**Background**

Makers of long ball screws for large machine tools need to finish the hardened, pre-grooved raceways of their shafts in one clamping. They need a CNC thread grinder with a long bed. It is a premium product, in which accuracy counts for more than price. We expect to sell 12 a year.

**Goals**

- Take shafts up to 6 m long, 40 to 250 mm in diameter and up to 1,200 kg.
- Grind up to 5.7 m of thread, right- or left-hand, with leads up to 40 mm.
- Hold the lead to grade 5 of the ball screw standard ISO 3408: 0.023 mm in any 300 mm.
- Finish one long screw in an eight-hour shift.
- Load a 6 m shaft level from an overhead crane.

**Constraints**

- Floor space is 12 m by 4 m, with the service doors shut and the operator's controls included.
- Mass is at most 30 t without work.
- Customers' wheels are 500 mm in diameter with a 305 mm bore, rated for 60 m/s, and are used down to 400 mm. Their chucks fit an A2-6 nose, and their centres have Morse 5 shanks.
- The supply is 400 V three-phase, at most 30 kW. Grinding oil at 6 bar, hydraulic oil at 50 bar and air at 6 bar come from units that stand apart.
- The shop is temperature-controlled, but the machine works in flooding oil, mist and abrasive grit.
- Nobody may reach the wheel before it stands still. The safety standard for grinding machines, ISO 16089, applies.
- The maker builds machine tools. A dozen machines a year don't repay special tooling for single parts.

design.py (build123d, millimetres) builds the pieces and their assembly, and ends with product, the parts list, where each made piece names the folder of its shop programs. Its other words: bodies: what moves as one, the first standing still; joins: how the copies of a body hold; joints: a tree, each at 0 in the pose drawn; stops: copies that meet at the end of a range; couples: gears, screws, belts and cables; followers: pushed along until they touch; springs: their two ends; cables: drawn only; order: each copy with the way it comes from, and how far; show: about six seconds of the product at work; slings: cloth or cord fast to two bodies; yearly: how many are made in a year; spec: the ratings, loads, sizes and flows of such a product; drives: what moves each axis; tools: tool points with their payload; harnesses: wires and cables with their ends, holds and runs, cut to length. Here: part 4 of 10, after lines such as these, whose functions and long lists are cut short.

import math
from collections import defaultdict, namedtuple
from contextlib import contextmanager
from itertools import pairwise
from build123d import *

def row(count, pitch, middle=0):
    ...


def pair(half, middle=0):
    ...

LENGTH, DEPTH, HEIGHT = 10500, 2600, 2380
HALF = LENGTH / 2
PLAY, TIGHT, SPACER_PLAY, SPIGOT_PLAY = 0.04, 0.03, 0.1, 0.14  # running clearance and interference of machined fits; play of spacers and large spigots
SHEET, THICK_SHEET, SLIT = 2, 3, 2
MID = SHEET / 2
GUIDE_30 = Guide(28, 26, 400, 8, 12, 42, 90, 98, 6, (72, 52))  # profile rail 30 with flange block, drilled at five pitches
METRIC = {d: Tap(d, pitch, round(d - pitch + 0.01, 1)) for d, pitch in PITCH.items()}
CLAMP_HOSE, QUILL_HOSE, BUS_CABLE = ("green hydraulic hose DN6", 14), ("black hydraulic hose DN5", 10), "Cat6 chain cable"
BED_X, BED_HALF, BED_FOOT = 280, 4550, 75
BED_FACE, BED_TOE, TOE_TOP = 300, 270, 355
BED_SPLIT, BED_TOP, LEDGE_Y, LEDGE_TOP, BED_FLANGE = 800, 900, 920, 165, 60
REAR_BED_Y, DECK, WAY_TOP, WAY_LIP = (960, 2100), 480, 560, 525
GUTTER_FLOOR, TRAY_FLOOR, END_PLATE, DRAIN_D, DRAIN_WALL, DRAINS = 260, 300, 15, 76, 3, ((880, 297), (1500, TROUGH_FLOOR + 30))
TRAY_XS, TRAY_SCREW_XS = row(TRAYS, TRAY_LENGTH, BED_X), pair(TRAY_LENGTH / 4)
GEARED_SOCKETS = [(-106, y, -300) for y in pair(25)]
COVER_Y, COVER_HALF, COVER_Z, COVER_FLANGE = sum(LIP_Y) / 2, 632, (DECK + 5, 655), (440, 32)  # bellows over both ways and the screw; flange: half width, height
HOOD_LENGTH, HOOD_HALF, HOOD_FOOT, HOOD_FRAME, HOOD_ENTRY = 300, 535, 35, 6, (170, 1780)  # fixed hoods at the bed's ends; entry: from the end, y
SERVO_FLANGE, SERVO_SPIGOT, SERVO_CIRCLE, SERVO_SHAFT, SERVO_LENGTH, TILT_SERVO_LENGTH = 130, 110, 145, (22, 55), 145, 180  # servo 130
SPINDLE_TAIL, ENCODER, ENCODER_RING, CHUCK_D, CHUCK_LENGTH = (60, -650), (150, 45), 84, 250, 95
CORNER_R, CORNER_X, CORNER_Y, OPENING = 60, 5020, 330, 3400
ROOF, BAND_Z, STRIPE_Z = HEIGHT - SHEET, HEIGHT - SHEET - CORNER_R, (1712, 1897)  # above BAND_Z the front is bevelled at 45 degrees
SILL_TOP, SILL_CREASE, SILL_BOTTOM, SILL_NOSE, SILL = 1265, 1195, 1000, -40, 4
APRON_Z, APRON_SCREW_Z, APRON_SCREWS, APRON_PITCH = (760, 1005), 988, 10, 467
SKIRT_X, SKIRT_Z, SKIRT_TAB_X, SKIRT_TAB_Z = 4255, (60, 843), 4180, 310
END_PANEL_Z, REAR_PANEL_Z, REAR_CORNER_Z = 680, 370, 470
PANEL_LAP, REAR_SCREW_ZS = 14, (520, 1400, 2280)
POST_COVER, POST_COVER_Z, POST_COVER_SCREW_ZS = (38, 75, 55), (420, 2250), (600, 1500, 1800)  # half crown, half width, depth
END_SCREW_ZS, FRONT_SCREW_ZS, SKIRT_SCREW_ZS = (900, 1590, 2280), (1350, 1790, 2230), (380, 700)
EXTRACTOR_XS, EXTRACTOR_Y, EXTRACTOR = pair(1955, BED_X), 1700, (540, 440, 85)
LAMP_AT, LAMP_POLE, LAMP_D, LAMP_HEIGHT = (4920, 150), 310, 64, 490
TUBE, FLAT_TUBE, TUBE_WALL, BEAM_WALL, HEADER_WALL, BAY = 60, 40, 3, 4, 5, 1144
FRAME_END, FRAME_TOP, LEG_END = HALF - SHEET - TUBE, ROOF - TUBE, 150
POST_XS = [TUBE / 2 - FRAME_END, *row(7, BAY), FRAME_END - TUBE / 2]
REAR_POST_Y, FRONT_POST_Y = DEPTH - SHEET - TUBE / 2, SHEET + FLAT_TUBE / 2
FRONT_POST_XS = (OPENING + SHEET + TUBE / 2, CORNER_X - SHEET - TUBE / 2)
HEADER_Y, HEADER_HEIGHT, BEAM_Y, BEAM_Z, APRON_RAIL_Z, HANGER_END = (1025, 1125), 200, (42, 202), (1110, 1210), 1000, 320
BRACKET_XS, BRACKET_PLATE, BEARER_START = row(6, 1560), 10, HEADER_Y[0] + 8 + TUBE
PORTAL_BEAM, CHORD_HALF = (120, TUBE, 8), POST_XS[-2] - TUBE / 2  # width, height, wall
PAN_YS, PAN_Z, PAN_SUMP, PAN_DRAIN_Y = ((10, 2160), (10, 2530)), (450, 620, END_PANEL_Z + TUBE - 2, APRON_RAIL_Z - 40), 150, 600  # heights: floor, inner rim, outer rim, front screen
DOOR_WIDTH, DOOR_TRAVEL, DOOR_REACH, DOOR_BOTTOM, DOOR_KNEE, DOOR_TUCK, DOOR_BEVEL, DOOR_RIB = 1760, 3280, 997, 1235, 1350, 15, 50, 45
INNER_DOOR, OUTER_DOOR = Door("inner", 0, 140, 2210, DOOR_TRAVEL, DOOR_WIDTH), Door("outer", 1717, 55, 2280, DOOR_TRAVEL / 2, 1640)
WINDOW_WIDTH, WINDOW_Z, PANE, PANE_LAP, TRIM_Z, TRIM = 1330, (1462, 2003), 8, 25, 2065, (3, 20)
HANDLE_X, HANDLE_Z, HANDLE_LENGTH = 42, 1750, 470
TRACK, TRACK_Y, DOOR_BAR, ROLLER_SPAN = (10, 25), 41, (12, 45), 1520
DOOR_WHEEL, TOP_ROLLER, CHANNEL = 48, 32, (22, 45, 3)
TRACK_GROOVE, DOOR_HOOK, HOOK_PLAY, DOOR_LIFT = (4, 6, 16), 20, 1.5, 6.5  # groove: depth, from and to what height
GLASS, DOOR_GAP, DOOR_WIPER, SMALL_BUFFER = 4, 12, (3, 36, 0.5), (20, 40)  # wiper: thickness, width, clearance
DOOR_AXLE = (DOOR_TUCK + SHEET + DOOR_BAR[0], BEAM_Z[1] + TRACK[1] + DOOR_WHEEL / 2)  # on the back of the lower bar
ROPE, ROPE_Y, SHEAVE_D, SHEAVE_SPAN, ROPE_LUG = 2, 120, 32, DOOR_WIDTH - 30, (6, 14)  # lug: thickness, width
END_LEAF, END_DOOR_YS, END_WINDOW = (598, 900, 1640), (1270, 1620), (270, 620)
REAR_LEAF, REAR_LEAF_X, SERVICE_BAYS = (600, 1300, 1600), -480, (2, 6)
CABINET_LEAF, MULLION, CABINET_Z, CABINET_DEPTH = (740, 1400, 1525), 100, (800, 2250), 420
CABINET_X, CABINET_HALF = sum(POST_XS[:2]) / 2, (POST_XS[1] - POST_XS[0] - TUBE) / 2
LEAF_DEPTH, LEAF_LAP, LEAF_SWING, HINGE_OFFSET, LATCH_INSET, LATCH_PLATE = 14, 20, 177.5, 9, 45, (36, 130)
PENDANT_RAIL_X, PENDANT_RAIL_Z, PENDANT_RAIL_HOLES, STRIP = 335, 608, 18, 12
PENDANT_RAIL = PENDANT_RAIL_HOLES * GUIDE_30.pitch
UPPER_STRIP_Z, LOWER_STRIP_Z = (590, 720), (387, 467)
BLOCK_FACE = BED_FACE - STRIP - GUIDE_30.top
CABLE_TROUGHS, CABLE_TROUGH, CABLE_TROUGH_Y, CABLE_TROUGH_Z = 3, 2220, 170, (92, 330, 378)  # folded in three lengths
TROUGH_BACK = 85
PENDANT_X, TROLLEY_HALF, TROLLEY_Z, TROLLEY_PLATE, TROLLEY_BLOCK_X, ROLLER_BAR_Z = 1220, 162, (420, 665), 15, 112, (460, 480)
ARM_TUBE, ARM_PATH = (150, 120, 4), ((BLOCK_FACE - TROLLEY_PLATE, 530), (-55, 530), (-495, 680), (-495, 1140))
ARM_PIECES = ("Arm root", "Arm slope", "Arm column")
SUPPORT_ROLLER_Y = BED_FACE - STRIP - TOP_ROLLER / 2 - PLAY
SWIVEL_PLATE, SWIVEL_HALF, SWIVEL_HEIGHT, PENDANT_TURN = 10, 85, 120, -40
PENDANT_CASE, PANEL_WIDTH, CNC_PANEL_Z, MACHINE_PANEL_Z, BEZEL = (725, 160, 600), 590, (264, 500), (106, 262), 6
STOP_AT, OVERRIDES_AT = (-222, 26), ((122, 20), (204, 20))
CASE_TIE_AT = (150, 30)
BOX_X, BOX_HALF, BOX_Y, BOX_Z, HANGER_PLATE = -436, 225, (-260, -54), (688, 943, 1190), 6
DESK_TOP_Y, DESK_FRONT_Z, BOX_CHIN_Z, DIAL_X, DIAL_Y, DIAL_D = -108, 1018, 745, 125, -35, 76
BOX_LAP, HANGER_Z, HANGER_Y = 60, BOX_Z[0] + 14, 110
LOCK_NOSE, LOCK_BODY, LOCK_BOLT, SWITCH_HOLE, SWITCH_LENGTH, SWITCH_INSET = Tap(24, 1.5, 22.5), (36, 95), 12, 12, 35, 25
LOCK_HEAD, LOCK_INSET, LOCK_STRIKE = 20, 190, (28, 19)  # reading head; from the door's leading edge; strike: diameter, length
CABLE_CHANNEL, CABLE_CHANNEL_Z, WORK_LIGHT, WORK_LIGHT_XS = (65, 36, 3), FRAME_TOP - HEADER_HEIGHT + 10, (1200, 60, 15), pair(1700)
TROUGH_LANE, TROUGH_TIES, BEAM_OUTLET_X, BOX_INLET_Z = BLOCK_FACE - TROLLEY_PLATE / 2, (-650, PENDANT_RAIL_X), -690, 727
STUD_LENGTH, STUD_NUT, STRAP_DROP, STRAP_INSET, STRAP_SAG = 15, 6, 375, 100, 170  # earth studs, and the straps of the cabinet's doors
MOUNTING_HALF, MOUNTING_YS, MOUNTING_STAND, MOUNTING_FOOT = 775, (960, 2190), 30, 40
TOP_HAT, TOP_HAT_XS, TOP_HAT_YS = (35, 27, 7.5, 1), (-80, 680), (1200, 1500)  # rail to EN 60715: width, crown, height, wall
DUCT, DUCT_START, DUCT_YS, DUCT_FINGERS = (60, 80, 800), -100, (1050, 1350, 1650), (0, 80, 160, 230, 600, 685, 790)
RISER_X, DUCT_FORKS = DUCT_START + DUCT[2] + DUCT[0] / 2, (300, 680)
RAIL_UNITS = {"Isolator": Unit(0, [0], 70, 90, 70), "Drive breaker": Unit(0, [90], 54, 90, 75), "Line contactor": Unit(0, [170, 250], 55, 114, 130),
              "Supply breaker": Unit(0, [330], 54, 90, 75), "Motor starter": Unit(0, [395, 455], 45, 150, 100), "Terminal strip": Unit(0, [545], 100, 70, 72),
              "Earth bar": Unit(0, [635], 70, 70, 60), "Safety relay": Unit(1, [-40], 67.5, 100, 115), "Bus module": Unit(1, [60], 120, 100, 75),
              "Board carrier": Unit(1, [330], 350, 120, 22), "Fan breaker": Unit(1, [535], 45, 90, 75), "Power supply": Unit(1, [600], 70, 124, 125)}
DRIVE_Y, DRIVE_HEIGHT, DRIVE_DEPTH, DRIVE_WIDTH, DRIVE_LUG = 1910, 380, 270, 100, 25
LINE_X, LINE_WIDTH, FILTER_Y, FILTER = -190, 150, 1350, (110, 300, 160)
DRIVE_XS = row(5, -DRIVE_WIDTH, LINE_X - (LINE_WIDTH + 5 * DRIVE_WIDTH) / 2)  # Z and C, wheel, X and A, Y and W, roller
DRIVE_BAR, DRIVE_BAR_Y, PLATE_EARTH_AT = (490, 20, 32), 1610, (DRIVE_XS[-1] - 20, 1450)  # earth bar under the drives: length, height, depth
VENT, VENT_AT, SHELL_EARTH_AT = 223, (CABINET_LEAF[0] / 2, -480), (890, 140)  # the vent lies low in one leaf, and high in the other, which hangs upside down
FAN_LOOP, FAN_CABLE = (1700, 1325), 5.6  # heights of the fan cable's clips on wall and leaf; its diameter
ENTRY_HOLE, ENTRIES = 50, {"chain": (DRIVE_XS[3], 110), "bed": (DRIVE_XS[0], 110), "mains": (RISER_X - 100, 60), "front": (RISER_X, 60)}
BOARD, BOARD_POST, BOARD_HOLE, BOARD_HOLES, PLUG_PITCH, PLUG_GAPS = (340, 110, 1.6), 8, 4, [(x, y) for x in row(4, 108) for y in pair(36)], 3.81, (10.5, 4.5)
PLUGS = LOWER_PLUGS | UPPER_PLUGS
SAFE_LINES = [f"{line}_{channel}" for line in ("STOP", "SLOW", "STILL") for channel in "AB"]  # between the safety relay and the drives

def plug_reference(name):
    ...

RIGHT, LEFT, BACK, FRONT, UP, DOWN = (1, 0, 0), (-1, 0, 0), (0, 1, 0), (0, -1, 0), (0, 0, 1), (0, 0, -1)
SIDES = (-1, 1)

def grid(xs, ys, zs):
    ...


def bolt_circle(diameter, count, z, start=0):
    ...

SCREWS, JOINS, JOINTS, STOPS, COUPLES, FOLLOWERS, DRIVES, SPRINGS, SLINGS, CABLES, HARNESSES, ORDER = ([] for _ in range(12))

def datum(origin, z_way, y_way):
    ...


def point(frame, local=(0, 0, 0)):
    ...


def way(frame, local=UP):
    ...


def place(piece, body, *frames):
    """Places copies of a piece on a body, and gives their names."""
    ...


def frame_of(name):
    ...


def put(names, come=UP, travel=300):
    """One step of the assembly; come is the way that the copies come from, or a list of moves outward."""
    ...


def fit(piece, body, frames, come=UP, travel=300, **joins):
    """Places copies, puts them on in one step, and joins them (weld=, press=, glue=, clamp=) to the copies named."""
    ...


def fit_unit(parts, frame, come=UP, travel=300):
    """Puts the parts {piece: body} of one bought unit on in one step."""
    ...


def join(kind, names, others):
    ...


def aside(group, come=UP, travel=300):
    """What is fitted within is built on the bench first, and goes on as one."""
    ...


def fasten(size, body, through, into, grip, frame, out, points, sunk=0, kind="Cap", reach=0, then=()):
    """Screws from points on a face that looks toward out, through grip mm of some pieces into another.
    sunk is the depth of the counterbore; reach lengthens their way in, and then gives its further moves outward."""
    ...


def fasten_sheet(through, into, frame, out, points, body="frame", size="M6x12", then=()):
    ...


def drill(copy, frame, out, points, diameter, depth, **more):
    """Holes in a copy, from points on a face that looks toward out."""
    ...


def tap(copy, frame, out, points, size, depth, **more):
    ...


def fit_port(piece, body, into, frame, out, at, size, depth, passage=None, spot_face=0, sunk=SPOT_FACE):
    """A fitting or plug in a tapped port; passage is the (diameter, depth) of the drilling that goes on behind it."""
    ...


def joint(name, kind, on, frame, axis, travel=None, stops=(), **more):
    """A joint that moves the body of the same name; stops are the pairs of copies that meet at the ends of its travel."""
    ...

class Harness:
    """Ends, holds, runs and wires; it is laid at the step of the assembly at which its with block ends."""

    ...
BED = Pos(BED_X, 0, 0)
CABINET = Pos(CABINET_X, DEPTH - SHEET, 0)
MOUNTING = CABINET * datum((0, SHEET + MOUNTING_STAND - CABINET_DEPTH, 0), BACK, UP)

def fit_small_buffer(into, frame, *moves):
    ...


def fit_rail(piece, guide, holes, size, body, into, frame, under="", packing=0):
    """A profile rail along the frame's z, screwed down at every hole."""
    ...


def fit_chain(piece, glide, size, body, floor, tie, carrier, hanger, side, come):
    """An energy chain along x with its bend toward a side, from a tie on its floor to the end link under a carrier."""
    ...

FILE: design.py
def fit_frame():
    """The tube frame is welded on the floor, and lowered over the beds. The header sags 3 under roof and doors; rollers and strikes have 6 to the channel's web."""
    top = ROOF - TUBE / 2
    with aside("enclosure frame", UP, 2600):
        header = fit("Header", "frame", datum((-FRAME_END, sum(HEADER_Y) / 2, FRAME_TOP - HEADER_HEIGHT / 2), RIGHT, UP))
        fit("Door channel", "frame", [Pos(0, HEADER_Y[0], top_roller_z(door) - TOP_ROLLER / 2 - PLAY) for door in (INNER_DOOR, OUTER_DOOR)], FRONT, 50, weld=header)
        fit("Cable channel", "frame", Pos(0, HEADER_Y[1], CABLE_CHANNEL_Z), BACK, 50, weld=header)
        bearers = [fit(piece, "frame", datum((x, start, top), BACK, UP), UP, 100, weld=header)[0] for x in POST_XS
                   for piece, start in [("Cross bearer", SHEET) if abs(x) > OPENING else ("Rear bearer", BEARER_START)]]
        fit("Header chord", "frame", datum((-CHORD_HALF, BEARER_START - TUBE / 2, top), RIGHT, UP), UP, 100, weld=header + bearers[1:-1])
        rail = fit("Rear top rail", "frame", datum((-FRAME_END, REAR_POST_Y - TUBE, top - TUBE), RIGHT, UP), DOWN, 100, weld=bearers)
        legs = [fit("Rear post", "frame", Pos(x, REAR_POST_Y, LEG_END), BACK, 100, weld=rail + [bearer])[0] for x, bearer in zip(POST_XS, bearers)]
        ties = []
        for side, bearer in zip(SIDES, (bearers[:1], bearers[-1:])):
            end_x, out = side * (FRAME_END + TUBE / 2), (side, 0, 0)
            posts = fit("End post", "frame", [Pos(end_x, y, LEG_END) * Rot(0, 0, 90 - 90 * side) for y in (CORNER_Y, DEPTH - CORNER_Y)], out, 50, weld=bearer)
            low = fit("End rail", "frame", Pos(end_x, DEPTH / 2, END_PANEL_Z + TUBE / 2) * datum((0, side * (CORNER_Y + TUBE / 2 - DEPTH / 2), 0), (0, side, 0), UP), out, 100, weld=posts)
            legs += posts + fit("End leg", "frame", Pos(end_x, DEPTH / 2, LEG_END), DOWN, 50, weld=low)
            ties += fit("Sill tie", "frame", datum((side * POST_XS[-1], BEAM_Y[0], BEAM_Z[0] - TUBE / 2), BACK, UP), FRONT, 400, weld=posts[:1])
        beam = fit("Sill beam", "frame", datum((-FRAME_END, sum(BEAM_Y) / 2, sum(BEAM_Z) / 2), RIGHT, UP), FRONT, 250, weld=ties)
        for side, arms in zip(SIDES, (bearers[:2], bearers[-2:])):
            lintel = fit("Front top rail", "frame", datum((side * (OPENING + SHEET), FRONT_POST_Y, top - TUBE), (side, 0, 0), UP), FRONT, 50, weld=arms)
            fit("Front post", "frame", [Pos(side * x, FRONT_POST_Y, BEAM_Z[0]) for x in FRONT_POST_XS], FRONT, 50, weld=lintel + beam)
            beside = datum((side * (CHORD_HALF + TUBE + PORTAL_BEAM[0] / 2), SHEET, top), BACK, UP)
            fit("Portal beam", "frame", beside, UP, 100, weld=header + rail + lintel + [arms[side < 0]])
        fit("Door track", "frame", [Pos(0, door.y + TRACK_Y, BEAM_Z[1]) for door in (INNER_DOOR, OUTER_DOOR)], UP, 50, weld=beam)
        brackets = fit("Sill bracket", "frame", [Pos(x, 0, 0) for x in BRACKET_XS], DOWN, 50, weld=beam)
        apron_rail = fit("Apron rail", "frame", datum((-FRAME_END, FRONT_POST_Y, APRON_RAIL_Z), RIGHT, UP), FRONT, 60, weld=brackets)
        fit("Skirt hanger", "frame", [Pos(side * (x + SHEET + TUBE / 2), FRONT_POST_Y, HANGER_END) for side, x in zip(SIDES, (SKIRT_TAB_X, SKIRT_X))], DOWN, 50, weld=apron_rail)
        fit("Weld stud", "frame", datum((-FRAME_END, 2180, END_PANEL_Z + TUBE / 2), RIGHT, BACK), RIGHT, 30, weld=["End rail-1"])
        for x in POST_XS[2:-1]:
            crown = Pos(x, REAR_POST_Y - TUBE / 2 - SHEET, 0)
            fit("Post cover", "frame", crown, FRONT, 100)
            fasten_sheet("Post cover", "Rear post", crown, FRONT, grid([0], [0], POST_COVER_SCREW_ZS))
        feet = fit("Levelling foot", "frame", [frame_of(leg) for leg in legs], DOWN, 60)
        JOINS.extend([foot, leg, "press"] for foot, leg in zip(feet, legs))
    fasten("M12x30", "frame", "Sill bracket", "Front bed", BRACKET_PLATE, Pos(), FRONT, grid(BRACKET_XS, [BED_FACE - BRACKET_PLATE], (785, 835)))
    for x in TRAY_XS:
        fit("Splash apron", "frame", Pos(x, 0, 0), [(0, 20, 0), (0, 0, 800), (-x, 0, 0), (0, 0, 800)])
        fasten("M6x12", "frame", "Splash apron", "Sill beam", THICK_SHEET, Pos(x, 0, 0), BACK, grid(TRAY_SCREW_XS, [BEAM_Y[1] + THICK_SHEET], [BEAM_Z[1] - 30]), kind="Button")


def pan_reach(side):
    """From the plate at one end of the bed to the frame's end rail."""
    return FRAME_END - side * BED_X - BED_HALF - END_PLATE


def fit_end_pans():
    """They floor the rooms between the beds and the raised end walls: nobody gets in from below, and the spray runs to a drain."""
    for side, hand, plate, ys in zip(SIDES, ("Left", "Right"), ("End plate", "Drain plate"), PAN_YS):
        piece, end = f"{hand} pan", BED * Pos(side * (BED_HALF + END_PLATE), 0, 0)
        with aside(piece.lower(), FRONT, DEPTH + 100):
            pan = fit(piece, "frame", end)
            for edge, y in zip(SIDES, ys):
                fit(f"{hand} pan cheek", "frame", end * Pos(0, y + edge * THICK_SHEET / 2, 0), (0, edge, 0), 30, weld=pan)
            fit("Drain spigot", "frame", end * datum((side * PAN_SUMP / 2, PAN_DRAIN_Y, PAN_Z[0] - THICK_SHEET / 2), DOWN, BACK), DOWN, 50, weld=pan)
        for into, out, x, z in ((plate, side, THICK_SHEET, PAN_Z[1] - 20), ("End rail", -side, pan_reach(side) - THICK_SHEET, END_PANEL_Z + TUBE - 20)):
            fasten("M6x12", "frame", piece, into, THICK_SHEET, end, (out, 0, 0), grid([side * x], row(3, 550, 1450), [z]), kind="Button")


def top_roller_z(door):
    return door.top - SHEET - DOOR_BAR[1] / 2


def fit_sliding_door(door, side, hand):
    """The door is lifted into the channel on the header, and let down on its track; then its hook makes it captive."""
    body, kind = f"{hand.lower()} {door.name} door", door.name.capitalize()
    piece = f"{hand} inner door" if door is INNER_DOOR else "Outer door"
    frame = Pos(side * (door.edge + DOOR_WIDTH / 2), door.y, 0)
    seats = [frame * datum((0, y, z), BACK, UP) for y, z in (DOOR_AXLE, (DOOR_REACH - door.y, top_roller_z(door)))]
    with aside(body, [(0, 0, DOOR_LIFT), *([(-side * 120, 0, 0)] if door is OUTER_DOOR else []), (0, -20, 0), (0, 0, 40 - DOOR_LIFT), (0, -1200, 0)]):
        skin = fit(piece, body, frame)
        bars = fit("Door bar", body, seats, BACK, 60, weld=skin)
        ribs = [fit(f"{kind} door rib", body, frame * Pos(end * (DOOR_WIDTH - THICK_SHEET) / 2, 0, 0), (end, 0, 0), 50, weld=skin)[0] for end in (-side, side)]
        tap(bars[0], seats[0], UP, grid(pair(ROLLER_SPAN / 2), [0], [0]), METRIC[12], DOOR_BAR[0])
        for roller, seat in zip(("Door wheel", "Track roller"), seats):
            fit(roller, body, [seat * Pos(x, 0, 0) for x in pair(ROLLER_SPAN / 2)], BACK, 30)
        tap(bars[1], seats[1], UP, grid(pair(DOOR_WIDTH / 2 - LOCK_INSET), [0], [0]), METRIC[12], DOOR_BAR[0])
        fit("Lock strike", body, Pos(side * (LOCK_INSET - DOOR_WIDTH / 2), 0, 0) * seats[1], BACK, 30)
        window = frame * Pos(0, SHEET, sum(WINDOW_Z) / 2)
        fit("Door glass", body, window * Pos(0, PANE, 0), BACK, 60, glue=fit("Door pane", body, window, BACK, 60, glue=skin))
        fit(f"{kind} door trim", body, frame * Pos(side * (DOOR_WIDTH - door.trim) / 2, 0, TRIM_Z), FRONT, 20, glue=skin)
        if door is INNER_DOOR:
            handle = Pos(side * HANDLE_X, door.y, HANDLE_Z)
            fit("Door handle", body, handle, FRONT, 30)
            fasten_sheet(piece, "Door handle", handle, BACK, grid([0], [SHEET], pair(HANDLE_LENGTH / 2)), body, "M8x12")
            fit("Rope lug", body, Pos(side * (DOOR_WIDTH + ROPE_LUG[0] / 2), ROPE_Y, DOOR_AXLE[1] + SHEAVE_D / 2), (side, 0, 0), 20, weld=bars[:1])
        else:
            fit("Door wiper", body, frame * Pos(side * (THICK_SHEET + (DOOR_WIPER[0] - DOOR_WIDTH) / 2), 0, 0), (0, 1, -2), 100, glue=ribs[:1])
            tap(bars[0], seats[0], UP, grid(pair(SHEAVE_SPAN / 2), [0], [0]), METRIC[8], DOOR_BAR[0])
            fit("Rope sheave", body, [seats[0] * Pos(x, 0, 0) for x in pair(SHEAVE_SPAN / 2)], BACK, 30)
    fit("Door hook", body, seats[0], [(0, 7, 0), (0, 0, 120), (0, 150, 0)])
    fasten("M8x20", body, "Door hook", "Door bar", TRACK[0], seats[0], UP, [(0, 0, TRACK[0])], then=[(0, 0, 120), (0, 150, 0), (0, 0, 300), (BAY / 2 - frame.position.X, 0, 0)])
    return body, frame, skin, bars[:1]


def reeve_door_rope(side, inner, outer):
    """A rope runs round both sheaves of the outer door. Its lower run is fast to the sill beam and its upper run to the inner door, so the outer door goes half as far."""
    middle, radius = side * (OUTER_DOOR.edge + DOOR_WIDTH / 2), SHEAVE_D / 2
    post = Pos(middle + side * OUTER_DOOR.travel / 2, ROPE_Y, BEAM_Z[1])
    tap("Sill beam-1", post, UP, [(0, 0, 0)], METRIC[8], BEAM_WALL)
    fit("Rope anchor", "frame", post, [(0, 0, 700), (0, 400, 0), (-middle, 0, 0)])
    for end in SIDES:
        sheave = Pos(middle + end * SHEAVE_SPAN / 2, ROPE_Y, DOOR_AXLE[1])
        wrap = [sheave * Rot(0, -end * angle, 0) * Pos(0, 0, -radius) for angle in (0, 90, 180)]
        CABLES.append({"d": ROPE, "finish": "stainless steel", "through": [
            ["frame", point(post, (0, 0, DOOR_AXLE[1] - radius - BEAM_Z[1])), [end, 0, 0]], *([outer, point(at), way(at, (end, 0, 0))] for at in wrap),
            [inner, [side * (DOOR_WIDTH + ROPE_LUG[0] / 2), ROPE_Y, DOOR_AXLE[1] + radius], [-end, 0, 0]]]})


def fit_sliding_doors():
    doors = {(door, side): fit_sliding_door(door, side, hand) for door in (INNER_DOOR, OUTER_DOOR) for side, hand in zip(SIDES, ("Left", "Right"))}
    for (door, side), (body, frame, skin, bar) in doors.items():
        def buffer(x, *moves):
            return bar + fit_small_buffer("Sill beam-1", Pos(side * x, door.y + DOOR_TUCK + SHEET + DOOR_BAR[0] / 2, BEAM_Z[1]), *moves)

        shut = skin + doors[door, -side][2] if door is INNER_DOOR else buffer(door.edge - SMALL_BUFFER[0] / 2, (0, 0, 20))
        stops = [shut, buffer(door.edge + DOOR_WIDTH + door.travel + SMALL_BUFFER[0] / 2, (0, 0, 700), (0, 400, 0), (-side * OPENING, 0, 0))][::side]
        joint(body, "slide", "frame", frame * Pos(0, TRACK_Y, DOOR_BOTTOM), RIGHT, sorted((0, side * door.travel)), stops)
        if door is OUTER_DOOR:
            inner = doors[INNER_DOOR, side][0]
            reeve_door_rope(side, inner, body)
            COUPLES.append({"follows": body, "drive": inner, "ratio": OUTER_DOOR.travel / INNER_DOOR.travel, "cable": True})


def fit_locks_and_lights():
    """Each lock reaches through the header. Its contacts close only while it reads the strike of its shut door, and its bolt stands in it."""
    for channel, door in enumerate((INNER_DOOR, OUTER_DOOR)):
        for x in pair(door.edge + LOCK_INSET):
            seat, across_header = datum((x, HEADER_Y[1], top_roller_z(door)), BACK, UP), HEADER_Y[1] - HEADER_Y[0]
            tap("Header-1", seat, UP, [(0, 0, 0)], LOCK_NOSE, HEADER_WALL)
            drill("Header-1", seat, DOWN, [(0, 0, -across_header)], LOCK_HEAD + 0.5, HEADER_WALL)
            drill(f"Door channel-{channel + 1}", seat, DOWN, [(0, 0, -across_header - CHANNEL[2])], LOCK_HEAD + 0.5, CHANNEL[2])
            fit("Guard lock", "frame", seat, BACK, across_header + 10)
    for x in WORK_LIGHT_XS:
        seat = datum((x, sum(HEADER_Y) / 2, FRAME_TOP - HEADER_HEIGHT), DOWN, BACK)
        fit("Work light", "frame", seat, DOWN, 30)
        fasten_sheet("Work light", "Header", seat, UP, grid(pair(WORK_LIGHT[0] / 2 + 12), [0], [SHEET]))


def leaf_frames(leaf, middle, gap=4):
    """The datums of two leaves on their panel: x from the hinged edge, y outward."""
    width, _, z = leaf
    return [Pos(middle - width - gap / 2, 0, z), Pos(middle + width + gap / 2, 0, z) * Rot(0, 180, 0)]


def fit_leaf(body, piece, leaf, frame, panel):
    width, height, _ = leaf
    out, inward, lock = way(frame, BACK), way(frame, FRONT), body + " latch"
    gasket = fit("Door gasket", body, frame, out, 50) if leaf is CABINET_LEAF else []
    if not gasket:
        corner = frame * datum((width - SWITCH_INSET, 0, (height / 2 - SWITCH_INSET) * way(frame)[2]), BACK, UP)
        drill(panel[0], corner, UP, [(0, 0, 0)], SWITCH_HOLE, SHEET)
        fit("Door switch", "frame", corner, out, SWITCH_LENGTH + 5, snap=panel)
    sheet = fit(piece, body, frame, out, 50, glue=gasket)
    pivot = frame * Pos(-HINGE_OFFSET, HINGE_OFFSET, 0)
    fixed, moving = fit_unit({"Hinge pin half": "frame", "Hinge eye half": body}, pivot, out, 40)
    join("weld", fixed, panel)
    join("weld", moving, sheet)
    if leaf is CABINET_LEAF:
        upright = way(frame)[2]
        stud = datum((STRAP_INSET, LEAF_DEPTH - SHEET, -STRAP_DROP), FRONT, (0, 0, -upright))
        fit("Weld stud", body, frame * stud, inward, 40, weld=sheet)
        if upright > 0:
            fit("Small saddle", body, frame * datum((STRAP_INSET + 40, LEAF_DEPTH - SHEET, FAN_LOOP[1] - leaf[2]), FRONT, DOWN), inward, 40, weld=sheet)
        fit("Filter fan" if upright > 0 else "Outlet filter", body, frame * datum((VENT_AT[0], LEAF_DEPTH, VENT_AT[1]), BACK, UP), out, 120, snap=sheet)
    if leaf is END_LEAF:
        fit("End pane", body, frame * Pos(width / 2, LEAF_DEPTH - SHEET, 0), inward, 40, glue=sheet)
    latch = frame * datum((width - LATCH_INSET, LEAF_DEPTH, 0), BACK, DOWN)
    barrel, knob = fit_unit({"Latch barrel": body, "Latch knob": lock}, latch, out, 40)
    join("snap", barrel, sheet)
    fit("Latch cam", lock, latch, inward, 20, press=knob)
    joint(body, "hinge", "frame", pivot, UP, (0, LEAF_SWING), [sheet + panel], after={lock: 90})
    joint(lock, "hinge", body, latch, UP, holds_by=barrel + knob)


def fit_wall_panel(piece, wall, leaves=()):
    """A panel on the posts, with its leaves (body, piece, sizes, datum) hung on the bench."""
    if not leaves:
        return fit(piece, "frame", wall, way(wall, BACK), 150)
    with aside(leaves[0][0] + " panel", way(wall, BACK), 150):
        panel = fit(piece, "frame", wall)
        for body, leaf_piece, leaf, frame in leaves:
            fit_leaf(body, leaf_piece, leaf, wall * frame, panel)
    return panel


def in_cabinet_wall(at, top=False):
    """The datum of an opening on the outside of the cabinet's floor or top, z outward."""
    return MOUNTING * datum((at[0], CABINET_Z[top], at[1]), BACK if top else FRONT, UP)


def fit_switchgear():
    plate = fit("Mounting plate", "frame", MOUNTING)
    for y in TOP_HAT_YS:
        rail = MOUNTING * Pos(sum(TOP_HAT_XS) / 2, y, 0)
        fit("Top hat rail", "frame", rail, BACK, 30)
        fasten("M6x10", "frame", "Top hat rail", "Mounting plate", TOP_HAT[3], rail, UP, grid(pair(250), [0], TOP_HAT[3:]), kind="Button")
    ducts = [Pos(DUCT_START, y, 0) for y in DUCT_YS] + [Pos(RISER_X, DUCT_YS[0] - DUCT[0] / 2, 0) * Rot(0, 0, 90)]
    for duct in ducts:
        fit("Wiring duct", "frame", MOUNTING * duct, BACK, 100, glue=plate)
    for piece, unit in RAIL_UNITS.items():
        fit(piece, "frame", [MOUNTING * Pos(x, TOP_HAT_YS[unit.rail], 0) for x in unit.xs], BACK, 100, snap=[f"Top hat rail-{unit.rail + 1}"])
    fit("Interface board", "frame", frame_of("Board carrier-1") * Pos(0, 0, RAIL_UNITS["Board carrier"].depth + BOARD_POST), BACK, 60, snap=["Board carrier-1"])
    modules = [("Wheel drive" if k == 1 else "Axis drive", x, DRIVE_Y, DRIVE_HEIGHT) for k, x in enumerate(DRIVE_XS)]
    for piece, x, y, height in [("Line filter", LINE_X, FILTER_Y, FILTER[1]), ("Line module", LINE_X, DRIVE_Y, DRIVE_HEIGHT), *modules]:
        fit(piece, "frame", MOUNTING * Pos(x, y, 0), BACK, 300)
        fasten("M6x12", "frame", piece, "Mounting plate", THICK_SHEET, MOUNTING, UP, grid([x], pair((height + DRIVE_LUG) / 2, y), [THICK_SHEET]), kind="Button")
    bar = MOUNTING * Pos(DRIVE_XS[2], DRIVE_BAR_Y, 0)
    fit("Drive earth bar", "frame", bar, BACK, 300)
    fasten("M6x12", "frame", "Drive earth bar", "Mounting plate", THICK_SHEET, bar, UP, grid(pair(DRIVE_BAR[0] / 2 - 10), [0], [THICK_SHEET]), kind="Button")
    fit("Weld stud", "frame", MOUNTING * Pos(*PLATE_EARTH_AT, 0), BACK, 30, weld=plate)


def fit_cabinet():
    with aside("cabinet", BACK, 500):
        shell = fit("Cabinet shell", "frame", CABINET)
        for side in SIDES:
            wall = fit("Cabinet side", "frame", CABINET * Pos(side * (CABINET_HALF - MID), 0, 0), (side, 0, 0), 30, weld=shell)
            stud = CABINET * datum((side * (CABINET_HALF - SHEET), -STRAP_INSET, CABINET_LEAF[2] + side * STRAP_DROP), (-side, 0, 0), DOWN)
            fit("Weld stud", "frame", stud, way(stud), 30, weld=wall)
        stud = MOUNTING * datum((CABINET_HALF - SHEET, *SHELL_EARTH_AT), LEFT, DOWN)
        fit("Weld stud", "frame", stud, way(stud), 30, weld=["Cabinet side-1"])
        fit("Small saddle", "frame", CABINET * datum((SHEET - CABINET_HALF, -STRAP_INSET, FAN_LOOP[0]), RIGHT, DOWN), RIGHT, 30, weld=["Cabinet side-1"])
        with aside("switchgear", BACK, 450):
            fit_switchgear()
        spots = grid(pair(MOUNTING_HALF + MOUNTING_FOOT - 15), pair(450, sum(MOUNTING_YS) / 2), [-MOUNTING_STAND - SHEET])
        fasten_sheet("Cabinet shell", "Mounting plate", MOUNTING, DOWN, spots)
        for name, at in ENTRIES.items():
            fit("Large cable entry" if name == "chain" else "Cable entry", "frame", in_cabinet_wall(at), DOWN, 20, snap=shell)
        fit("Large cable entry", "frame", in_cabinet_wall(ENTRIES["front"], True), UP, 20, snap=shell)
    for side in SIDES:
        fasten_sheet("Cabinet side", "Rear post", CABINET, (-side, 0, 0), grid([side * (CABINET_HALF - SHEET)], [-TUBE / 2], pair(620, sum(CABINET_Z) / 2)))


def fit_rear_wall():
    """Every second sheet laps its neighbours, and shares their screws."""
    pieces = {}
    fit("Right rear corner", "frame", Pos(HALF, DEPTH, 0), (1, 1, 0), 100)
    for bay, (left, right) in sorted(enumerate(zip(POST_XS, POST_XS[1:])), key=lambda item: item[0] % 2):
        piece, leaves = "Rear panel" if right - left == BAY else "Wide rear panel", ()
        if bay == 0:
            piece, leaves = "Cabinet panel", [(f"cabinet door {k + 1}", "Cabinet leaf", CABINET_LEAF, frame) for k, frame in enumerate(leaf_frames(CABINET_LEAF, 0, MULLION))]
        elif bay in SERVICE_BAYS:
            piece, leaves = "Service panel", [(f"rear door {SERVICE_BAYS.index(bay) + 1}", "Rear leaf", REAR_LEAF, Pos(REAR_LEAF_X, 0, REAR_LEAF[2]))]
        fit_wall_panel(piece, Pos((left + right) / 2, DEPTH + SHEET * (bay % 2), 0), leaves)
        pieces[bay] = piece
    handle = MOUNTING * Pos(0, TOP_HAT_YS[0], CABINET_DEPTH - MOUNTING_STAND)
    fit("Isolator handle", "frame", handle, BACK, 40)
    drill("Cabinet panel-1", handle, UP, [(0, 0, 0)], 22.5, SHEET)
    fasten("M4x10", "frame", "Isolator handle", "Cabinet panel", BEZEL, handle, UP, grid(pair(30), [0], [BEZEL]), kind="Button")
    fit("Left rear corner", "frame", Pos(-HALF, DEPTH, 0), (-1, 1, 0), 100)
    for post, x in enumerate(POST_XS):
        through = pieces.get(post - 1, "Left rear corner") + ", " + pieces.get(post, "Right rear corner")
        fasten_sheet(through, "Rear post", Pos(x, DEPTH + SHEET, 0), BACK, grid([0], [0], REAR_SCREW_ZS))
    for side, hand in zip(SIDES, ("Left", "Right")):
        fasten_sheet(f"{hand} rear corner", "End post", Pos(side * HALF, DEPTH, 0), (side, 0, 0), grid([0], [14 - CORNER_Y], END_SCREW_ZS))


def fit_front_and_ends():
    for side, hand, door_y in zip(SIDES, ("Left", "Right"), END_DOOR_YS):
        out, inward, corner = (side, 0, 0), (-side, 0, 0), Pos(side * HALF, 0, 0)
        wall = Pos(side * HALF, DEPTH / 2, 0) * Rot(0, 0, -90 * side)
        leaves = [(f"{hand.lower()} end door {k + 1}", "End leaf", END_LEAF, frame) for k, frame in enumerate(leaf_frames(END_LEAF, side * (DEPTH / 2 - door_y)))]
        fit(f"{hand} skirt", "frame", corner, FRONT, 400)
        fasten_sheet(f"{hand} skirt", "End post", corner, out, grid([0], [CORNER_Y - 14], SKIRT_SCREW_ZS))
        fasten_sheet(f"{hand} skirt", "Skirt hanger", Pos(), inward, grid([SKIRT_X if side > 0 else -SKIRT_TAB_X], [FRONT_POST_Y], SKIRT_SCREW_ZS))
        apron = Pos(side * SKIRT_X / 2, 0, 0)
        fit(f"{hand} apron", "frame", apron, FRONT, 100)
        fasten_sheet(f"{hand} apron", "Apron rail", apron, FRONT, grid(row(APRON_SCREWS, APRON_PITCH), [0], [APRON_SCREW_Z]))
        if side < 0:
            fasten_sheet("Left apron", "Skirt hanger", apron, FRONT, [(row(APRON_SCREWS, APRON_PITCH)[0], 0, 860)])
        filler = Pos(side * (SKIRT_X + CORNER_X) / 2, 0, 0)
        fit("Apron filler", "frame", filler, FRONT, 100)
        fasten_sheet("Apron filler", "Apron rail", filler, FRONT, grid(pair(300), [0], [APRON_RAIL_Z + 16]))
        for piece, x in (("Middle sill", CORNER_X / 4), (f"{hand} sill", 3 * CORNER_X / 4)):
            fit(piece, "frame", Pos(side * x, 0, 0), FRONT, 150)
            fasten("M6x12", "frame", piece, "Sill beam", SILL, Pos(side * x, 0, 0), UP, grid(row(3, 1095), [58], [BEAM_Z[1] + SILL]), kind="Button")
        panel = Pos(side * (OPENING + CORNER_X) / 2, 0, 0)
        fit("Inlay strip", "frame", panel, FRONT, 20, glue=fit("Front panel", "frame", panel, FRONT, 100))
        fasten_sheet("Front panel", "Front post", Pos(), inward, grid([side * OPENING], [FRONT_POST_Y], FRONT_SCREW_ZS))
        fit(f"{hand} front corner", "frame", corner, FRONT, 400)
        fasten_sheet(f"{hand} front corner, Front panel", "Front post", Pos(), out, grid([side * (CORNER_X + SHEET)], [FRONT_POST_Y], FRONT_SCREW_ZS),
                     then=[(0, 500, 0), (side * 300, 0, 0)])
        fasten_sheet(f"{hand} front corner", "End post", corner, out, grid([0], [CORNER_Y - 14], END_SCREW_ZS))
        fit_wall_panel(f"{hand} end panel", wall, leaves)
        fasten_sheet(f"{hand} end panel", "End post", wall, BACK, grid(pair(DEPTH / 2 - CORNER_Y - 14), [0], END_SCREW_ZS))
        fasten_sheet(f"{hand} end panel", "End rail", wall, BACK, grid(pair(450), [0], [END_PANEL_Z + TUBE / 2]))


def fit_roof():
    rear_ys = (HEADER_Y[1] + 100, REAR_POST_Y - 130)
    for piece, x in zip(("Left roof", "Middle roof", "Right roof"), row(3, 2 * BAY)):
        fit(piece, "frame", Pos(x, 0, HEIGHT), UP, 50)
        for at in pair(BAY - 14, x):
            fasten_sheet(piece, "Cross bearer" if abs(at) > OPENING else "Rear bearer", Pos(0, 0, HEIGHT), UP, grid([at], rear_ys, [0]))
    for side, piece in zip(SIDES, ("Left end roof", "Right end roof")):
        xs = [side * (x + 14) for x in POST_XS[-2:]]
        fit(piece, "frame", Pos(side * HALF, 0, HEIGHT), UP, 100)
        fasten_sheet(piece, "Cross bearer", Pos(0, 0, HEIGHT), UP, grid(xs, (110, *rear_ys), [0]))
    for x, roof in zip(EXTRACTOR_XS, ("Left roof", "Right roof")):
        seat = Pos(x, EXTRACTOR_Y, HEIGHT)
        fit("Mist extractor", "frame", seat, UP, 50)
        fasten_sheet(roof, "Mist extractor", seat, DOWN, grid(pair(EXTRACTOR[0] / 2 - 40), pair(EXTRACTOR[1] / 2 - 40), [-SHEET]))
    seat = Pos(*LAMP_AT, HEIGHT)
    fit_unit({"Signal lamp pole": "frame", "Signal lamp lens": "frame"}, seat, UP, 50)
    fasten_sheet("Right end roof", "Signal lamp pole", seat, DOWN, bolt_circle(54, 3, -SHEET, 30), size="M5x10")

def fit_pendant_rail():
    face = Pos(PENDANT_RAIL_X, BED_FACE, 0)
    for x in row(CABLE_TROUGHS, CABLE_TROUGH):
        toe = Pos(x, BED_TOE, 0)
        fit("Cable trough", "frame", toe, FRONT, 150)
        fasten("M6x12", "frame", "Cable trough", "Front bed", THICK_SHEET, toe, FRONT, grid(pair(CABLE_TROUGH / 3), [-THICK_SHEET], [CABLE_TROUGH_Z[0] + TROUGH_BACK - 15]),
               kind="Button", reach=15, then=[(0, 0, 300), (0, -300, 0)])
    fit("Roller strip", "frame", face, [(0, -20, 0), (0, 0, 100), (0, -200, 0)])
    fasten("M6x20", "frame", "Roller strip", "Front bed", STRIP, face, FRONT, grid(row(6, 1400), [-STRIP], [LOWER_STRIP_Z[0] + 25]), 6.5)
    fit("Rail strip", "frame", face, FRONT, 50)
    fit_rail("Pendant rail", GUIDE_30, PENDANT_RAIL_HOLES, "M8x40", "frame", "Front bed", on_pendant_rail(PENDANT_RAIL_X), ", Rail strip", STRIP)
    blocks = fit("Trolley block", "pendant", [on_pendant_rail(x) for x in pair(TROLLEY_BLOCK_X, PENDANT_X)], RIGHT, 3000)
    buffers = [fit_small_buffer("Front bed-1", datum((x, BED_FACE, PENDANT_RAIL_Z), FRONT, UP), (0, -60, 0))[0] for x in pair(PENDANT_RAIL / 2 + 10, PENDANT_RAIL_X)]
    travel = pair((PENDANT_RAIL - GUIDE_30.block_length) / 2 - TROLLEY_BLOCK_X, PENDANT_RAIL_X - PENDANT_X)
    joint("pendant", "slide", "frame", on_pendant_rail(PENDANT_X), UP, travel, [list(ends) for ends in zip(blocks, buffers)])


def on_pendant_rail(x):
    return datum((x, BED_FACE - STRIP, PENDANT_RAIL_Z), RIGHT, FRONT)


def fit_pendant():
    trolley = Pos(PENDANT_X, 0, 0)
    neck = trolley * Pos(0, ARM_PATH[-1][0], ARM_PATH[-1][1] + SWIVEL_PLATE)
    case = neck * Pos(0, 0, SWIVEL_HEIGHT) * Rot(0, 0, PENDANT_TURN)
    with aside("pendant arm", FRONT, 400):
        last = fit("Trolley plate", "pendant", trolley)
        bar, = fit("Roller bar", "pendant", trolley, BACK, 50, weld=last)
        rollers = grid(pair(TROLLEY_HALF - 20), [SUPPORT_ROLLER_Y], ROLLER_BAR_Z[:1])
        tap(bar, trolley, DOWN, rollers, METRIC[12], ROLLER_BAR_Z[1] - ROLLER_BAR_Z[0])
        drill(bar, trolley, DOWN, [(0, BLOCK_FACE + 20, ROLLER_BAR_Z[0])], 16, ROLLER_BAR_Z[1] - ROLLER_BAR_Z[0])  # for the cables
        for piece, come in (("Arm root", FRONT), ("Arm slope", FRONT), ("Arm column", UP)):
            last = fit(piece, "pendant", trolley * arm_datum(ARM_PIECES.index(piece)), come, 100, weld=last)
        fit("Swivel plate", "pendant", neck, UP, 50, weld=last)
        fit("Track roller", "pendant", [trolley * datum(at, DOWN, BACK) for at in rollers], DOWN, 30)
    spots = [p for x in pair(TROLLEY_BLOCK_X) for p in grid(row(2, GUIDE_30.holes[1], x), [BLOCK_FACE - TROLLEY_PLATE], row(2, GUIDE_30.holes[0], PENDANT_RAIL_Z))]
    fasten("M10x30", "pendant", "Trolley plate", "Trolley block", TROLLEY_PLATE, trolley, FRONT, spots)
    fit_chain("Pendant chain", "Pendant shelf", "Small", "pendant", "Cable trough", (PENDANT_RAIL_X, TROUGH_LANE, CABLE_TROUGH_Z[0] + THICK_SHEET), "Trolley plate",
              trolley * Pos(TROLLEY_HALF - 30, TROUGH_LANE, TROLLEY_Z[0]), 1, [(1100, 0, 0), (0, 0, 290), (0, -900, 0)])
    swivel = put(place("Swivel base", "pendant", neck) + place("Swivel top", "pendant swivel", case), UP, 50)
    fasten("M8x25", "pendant", "Swivel plate", "Swivel base", SWIVEL_PLATE, neck, DOWN, grid(pair(60), pair(SWIVEL_HALF - 11), [-SWIVEL_PLATE]))
    with aside("pendant case", UP, 50):
        fit("Weld saddle", "pendant swivel", case * datum((*CASE_TIE_AT, SHEET), UP, RIGHT), way(case, BACK), 100, weld=fit("Pendant case", "pendant swivel", case))
    fasten_sheet("Pendant case", "Swivel top", case, UP, bolt_circle(100, 4, SHEET, 45), "pendant swivel", "M8x12")
    for heights, parts in ((CNC_PANEL_Z, ("Control panel", "Control screen", "Control keys")), (MACHINE_PANEL_Z, ("Machine panel", "Machine keys"))):
        face = case * datum((0, -PENDANT_CASE[1] / 2, sum(heights) / 2), FRONT, UP)
        panel, *bonded = fit_unit(dict.fromkeys(parts, "pendant swivel"), face, way(face), 100)
        join("glue", sum(bonded, []), panel)
        fasten("M4x10", "pendant swivel", parts[0], "Pendant case", BEZEL, face, UP, grid(pair(PANEL_WIDTH / 2 - 8), pair((heights[1] - heights[0]) / 2 - 20), [BEZEL]), kind="Button")
    for piece in ("Stop collar", "Stop button"):
        fit(piece, "pendant swivel", face * Pos(*STOP_AT, BEZEL), way(face), 40)
    joint("pendant swivel", "hinge", "pendant", case, UP, (-60, 120), [swivel] * 2, holds_by=swivel)


def arm_datum(k):
    """The datum of one length of the arm: z along its centre line."""
    start, end = (Vector(0, *p) for p in ARM_PATH[k:k + 2])
    return Location(Plane(start, x_dir=RIGHT, z_dir=end - start))


def desk_datum():
    """The middle of the handwheel box's sloping face, z outward."""
    low, high = Vector(0, BOX_Y[0] + SHEET / 2, DESK_FRONT_Z), Vector(0, DESK_TOP_Y, BOX_Z[2] - SHEET / 2)
    return Location(Plane((low + high) / 2, x_dir=RIGHT, z_dir=Vector(RIGHT).cross(high - low))) * Pos(0, 0, SHEET / 2)


def fit_handwheel_box():
    body, box = "frame", Pos(BOX_X, 0, 0)
    with aside("box hanger", [(0, 0, -370), (0, -300, 0)]):
        fit("Box back", body, box, FRONT, 30, weld=fit("Box hanger", body, box))
    fasten("M8x16", body, "Box hanger", "Sill beam", HANGER_PLATE, box, DOWN, grid(row(3, 190), [HANGER_Y + 38], [BEAM_Z[0] - HANGER_PLATE]))
    for shell, cheek, z in (("Box tub", "Tub cheek", BOX_Z[0] + BOX_LAP - 14), ("Box desk", "Desk cheek", BOX_Z[2] - BOX_LAP + 14)):
        with aside(shell.lower(), FRONT, 300):
            wrap = fit(shell, body, box)
            for side in SIDES:
                fit(cheek, body, box * Pos(side * (BOX_HALF - SHEET / 2), 0, 0), (side, 0, 0), 30, weld=wrap)
        fasten("M6x10", body, shell, "Box back", SHEET, box, FRONT, grid(pair(140), [BOX_Y[1] - SHEET], [z]), kind="Button")


def close_pendant_and_box():
    (width, depth, height), case, body, desk = PENDANT_CASE, frame_of("Pendant case-1"), "frame", Pos(BOX_X, 0, 0) * desk_datum()
    fit("Pendant lid", "pendant swivel", case, way(case, BACK), 40)
    for side in SIDES:
        fasten_sheet("Pendant case", "Pendant lid", case, (side, 0, 0), grid([side * width / 2], [depth / 2 - 14], pair(200, height / 2)), "pendant swivel", "M4x10")
    dials = {name: desk * Pos(x, DIAL_Y, BEZEL) for name, x in zip(("x handwheel", "z handwheel"), pair(DIAL_X))}
    put(place("Handwheel panel", body, desk) + [place("Handwheel dial", name, frame)[0] for name, frame in dials.items()], way(desk), 60)
    fasten("M4x10", body, "Handwheel panel", "Box desk", BEZEL, desk, UP, grid(pair(192), pair(80), [BEZEL]), kind="Button")
    for name, frame in dials.items():
        joint(name, "hinge", body, frame, UP)


def servo_sockets(length=SERVO_LENGTH):
    return grid(pair(28), [0], [-length - 20])


def drive_bar_end(loom, name, x, side=-1):
    """A terminal on the top (1) or bottom (-1) of the earth bar under the drives."""
    return loom.end(name, "Drive earth bar-1", "ferrule", (x - DRIVE_XS[2], side * DRIVE_BAR[1] / 2, DRIVE_BAR[2] - 8), (0, side, 0))


def wire_mains():
    """From the works' supply through the isolator to the drives, the 24 V supply and the starters; and the earth wires."""
    with Harness("Mains") as loom:
        strip, bar = "Terminal strip-1", "Earth bar-1"
        taps = [loom.terminals(f"tap {k}", strip, 1, z, 24, 14) for k, z in enumerate((18, 30, 42, 54, 66))]
        links = [("", "works", loom.terminals("strip in", strip, -1, 30, -24, 14), 16, 38),
                 ("", loom.terminals("strip out", strip, 1, 30, -24, 14), loom.terminals("isolator in", "Isolator-1", 1), 16, 38),
                 ("1", loom.terminals("isolator out", "Isolator-1", -1), loom.terminals("bridges", strip, -1, 30, 24, 14), 16, 38),
                 ("1", taps[0], loom.terminals("breaker in", "Drive breaker-1", 1, 56, after="Drive breaker-1"), 16, 35),
                 ("2", loom.terminals("breaker out", "Drive breaker-1", -1), loom.terminals("first in", "Line contactor-1", -1), 16, 35),
                 ("3", loom.terminals("first out", "Line contactor-1", 1), loom.terminals("second in", "Line contactor-2", 1), 16, 35),
                 ("4", loom.terminals("second out", "Line contactor-2", -1, 56), "filter in", 16, 35), ("5", "filter out", "line module", 16, 35),
                 ("1", taps[1], loom.terminals("control in", "Supply breaker-1", 1), 6, 1),
                 ("6", loom.terminals("control out", "Supply breaker-1", -1, 56), loom.terminals("power supply", "Power supply-1", -1, pitch=8), 1.5, 1),
                 *(("1", taps[1 + k], loom.terminals(f"starter {k}", f"Motor starter-{k}", 1, pitch=12), 6, 1.1) for k in (1, 2)),
                 ("1", taps[4], loom.terminals("fan breaker", "Fan breaker-1", -1, pitch=12), 6, 0.2)]
        earths = [loom.terminals(f"earth {k}", bar, -1, z, pitch=12) for k, z in enumerate((20, 36, 52))]
        left, riser = loom.ducted(list(loom.ends), 28, [(DUCT_START, DUCT_YS[0]), (RISER_X, DUCT_YS[0] - DUCT[0] / 2)])
        for name, copy, y, z in (("filter in", "Line filter-1", -FILTER[1] / 2, 145), ("filter out", "Line filter-1", FILTER[1] / 2, 145), ("line module", "Line module-1", -DRIVE_HEIGHT / 2, 235)):
            loom.end(name, copy, "ferrule", (0, y, z), (0, math.copysign(1, y), 0), row=RIGHT, pitch=16)
        loom.run(left, (LINE_X + 20, DUCT_YS[0] + 20, 80), "filter in", frame=MOUNTING, cover="ties")
        loom.run(left, (LINE_X - 50, DUCT_YS[0] + 30, 25), (DRIVE_XS[0] + 20, FILTER_Y, 25), drive_bar_end(loom, "drive bar", DRIVE_XS[0] + 15), frame=MOUNTING)
        loom.run("filter out", "line module", slack=5, cover="ties")
        entry, below = loom.entry("Cable entry-2"), frame_of("Cable entry-2")
        loom.run(riser, entry, loom.hold("fork", below, (0, 0, 90), UP), cover="sleeve")
        loom.run("fork", loom.open_end("works", below, (0, 0, 600), DOWN), cover="conduit 25")
        fit_port("Earth stud", "frame", "End plate-1", datum((BED_X - BED_HALF - END_PLATE, 2230, 480), LEFT, BACK), UP, (0, 0, 0), METRIC[8], 15)
        for name, stud in (("frame", "Weld stud-1"), ("bed", "Earth stud-2")):
            loom.run("fork", Vector(point(frame_of(stud), (0, 130, 130))) - (0, 0, 100), loom.earth(name, stud))
        loom.run(riser, (RISER_X + 50, SHELL_EARTH_AT[0] + 25, 45), loom.earth("shell", "Weld stud-4"), frame=MOUNTING)
        for link in links:
            loom.phases(*link)
        earthed = {"works.4": 16, "frame.1": 16, "bed.1": 16, "filter in.4": 16, "power supply.4": 1.5, "shell.1": 16, "starter 1.4": 6, "starter 2.4": 6, "fan breaker.4": 6}
        for k, (end, section) in enumerate(earthed.items()):
            loom.wire("PE", f"{earths[k // 3]}.{k % 3 + 1}", end, f"{section} mm2 green-yellow", 0)
        loom.wire("PE", "filter out.4", "line module.4", "16 mm2 green-yellow", 0)
        loom.wire("PE", f"{earths[-1]}.4", "drive bar.1", "16 mm2 green-yellow", 0)
    for copy, x in zip(("Axis drive-1", "Wheel drive-1", "Axis drive-2", "Axis drive-3", "Axis drive-4"), DRIVE_XS):
        with Harness(copy.replace("-", " ") + " earth") as loom:
            beside = -math.copysign(40, x - DRIVE_XS[2])  # clear of the motor's plugs
            module = loom.end("module", copy, "ferrule", (beside, -DRIVE_HEIGHT / 2, 240), FRONT)
            loom.run(drive_bar_end(loom, "bar", x + beside, 1), *grid([x + beside], [DRIVE_BAR_Y + 60], (70, 195)), module, frame=MOUNTING)
            loom.wire("PE", "bar.1", "module.1", "16 mm2 green-yellow", 0)
    with Harness("Mounting plate earth") as loom:
        loom.run(drive_bar_end(loom, "bar", DRIVE_XS[-1]), loom.earth("plate", "Weld stud-5"), slack=2)
        loom.wire("PE", "bar.1", "plate.1", "16 mm2 green-yellow", 0)


def wire_controls():
    """24 V within the cabinet. The safety relay has the drives brake into the mains, drops both line contactors after that, and reads their mirror contacts back.
    It alone releases the guard locks, when the control asks for it and the drives report standstill."""
    with Harness("Controls") as loom:
        units = {"supply": (loom.terminals("24 V", "Power supply-1", 1, 40, pitch=8), 1.5, 4.5), "safety": (loom.terminals("relay", "Safety relay-1", -1, 60, pitch=5), 0.75, 0.5),
                 "inputs": (loom.terminals("inputs", "Bus module-1", -1, 50, -30, 4), 0.75, 0.5), "outputs": (loom.terminals("outputs", "Bus module-1", -1, 50, 30, 4), 0.5, 0.2),
                 **{f"starter {k}": (loom.terminals(f"starter {k}", f"Motor starter-{k}", 1, 68, pitch=10), 0.75, 0.1) for k in (1, 2)}}
        coils = [loom.terminals(f"coil {k}", f"Line contactor-{k}", 1, 68, pitch=10) for k in (1, 2)]
        contacts, spare = loom.terminals("contacts", "Safety relay-1", -1, 35, pitch=5), loom.terminals("24 V drives", "Power supply-1", 1, 60, pitch=8)
        safe = loom.terminals("safe lines", "Safety relay-1", 1, 60, pitch=5)
        for name in units:
            loom.plug(name)
        left, = loom.ducted(list(loom.ends), 60, [(DUCT_START, DUCT_YS[2])])
        loom.run(left, loom.end("drives", "Line module-1", "ferrule", (40, -DRIVE_HEIGHT / 2, 60), FRONT, row=RIGHT, pitch=8), cover="sleeve")
        loom.run(left, loom.end("safe drives", "Line module-1", "ferrule", (40, -DRIVE_HEIGHT / 2, 90), FRONT, row=RIGHT, pitch=5), cover="sleeve")
        for k, net in enumerate(SAFE_LINES, 1):
            loom.wire(net, f"{safe}.{k}", f"safe drives.{k}", "0.5 mm2 blue", 0.05)
        for name, (end, section, amps) in units.items():
            for k, net in enumerate(PLUGS[name], 1):
                loom.wire(net, f"{plug_reference(name)}.{k}", f"{end}.{k}", f"{section} mm2 {'white' if net == '0V' else 'blue'}", amps)
        for k, net in enumerate(("+24V", "0V"), 1):
            loom.wire(net, f"{spare}.{k}", f"drives.{k}", f"2.5 mm2 {'white' if net == '0V' else 'blue'}", 5)
        for k, coil in enumerate(coils):
            for pin, net in enumerate((f"COIL{k + 1}", "0V", f"MIRROR{k + 1}"), 1):
                loom.wire(net, f"{contacts}.{3 * k + pin}", f"{coil}.{pin}", f"0.75 mm2 {'white' if net == '0V' else 'blue'}", 0.2)
        loom.wire("MIRROR", f"{coils[0]}.4", f"{coils[1]}.4", "0.75 mm2 blue", 0.1)
    with Harness("Drive bus") as loom:
        ends = (loom.end("module", "Bus module-1", "RJ45", (-40, 32, RAIL_UNITS["Bus module"].depth), UP, row=RIGHT),
                loom.end("drives", "Line module-1", "RJ45", (45, -DRIVE_HEIGHT / 2, 220), FRONT, row=RIGHT))
        loom.run(*ends, slack=20)
        loom.cable(BUS_CABLE, *ends, d=6.5)


def wire_bed():
    """To the Z and C servos and the angle encoder."""
    with Harness("Bed cables") as loom:
        entry, x = loom.entry("Cable entry-1"), point(MOUNTING, (DRIVE_XS[0], 0, 0))[0]
        roof = Pos(BED_X - BED_HALF + HOOD_ENTRY[0], HOOD_ENTRY[1], COVER_Z[1])
        inlet = loom.hold("hood entry", roof, (0, 0, 0), DOWN, by=fit("Hood entry", "frame", roof, UP, 20, snap=["Left hood-1"])[0])
        hood = loom.mount("hood", "frame", "Left hood-1", roof, UP, (0, -550, 0), FRONT, 16)
        front = loom.mount("front bed", "frame", "Front bed-1", Pos(), UP, (x - 130, 720, BED_TOP), FRONT, 16)
        split, fork = loom.hold("split", roof, (20, 230, 60), (-0.2, -1, 0.3)), loom.hold("fork", Pos(), (x - 150, 570, 1000), (0, -0.5, 1))
        loom.run(loom.drive("Axis drive-1", "ZC", ("Z", "C", "Angle")), entry, (x - 10, 2270, 690), (x - 40, 2150, 680), split, cover="ties")
        loom.run(split, (x - 30, 1750, COVER_Z[1] + 50), hood, (x - 110, 900, 890), front, fork, cover="ties")
        under = loom.hold("under hood", roof, (60, -130, DECK + 30 - COVER_Z[1]), (0.5, -1, 0))
        loom.run(split, (5, 80, 105), inlet, under, frame=roof)
        for end in loom.servo("Z", "Geared servo case-1", GEARED_SOCKETS, 2.5, 9, after="Carriage-1"):  # plugged before the bellows covers them
            loom.run(under, (x + 70, 1400, DECK + 15), end)
        for end in loom.servo("C", "Geared servo case-2", GEARED_SOCKETS, 2.5, 9):
            loom.run(fork, (x - 280, 420, 1250), end)
        loom.encoder("Angle", loom.end("angle encoder", "Encoder stator-1", "M12 8", (0, 14 - ENCODER[0] / 2, 30), FRONT))
        loom.run(fork, (x - 20, 640, 1160), "angle encoder")
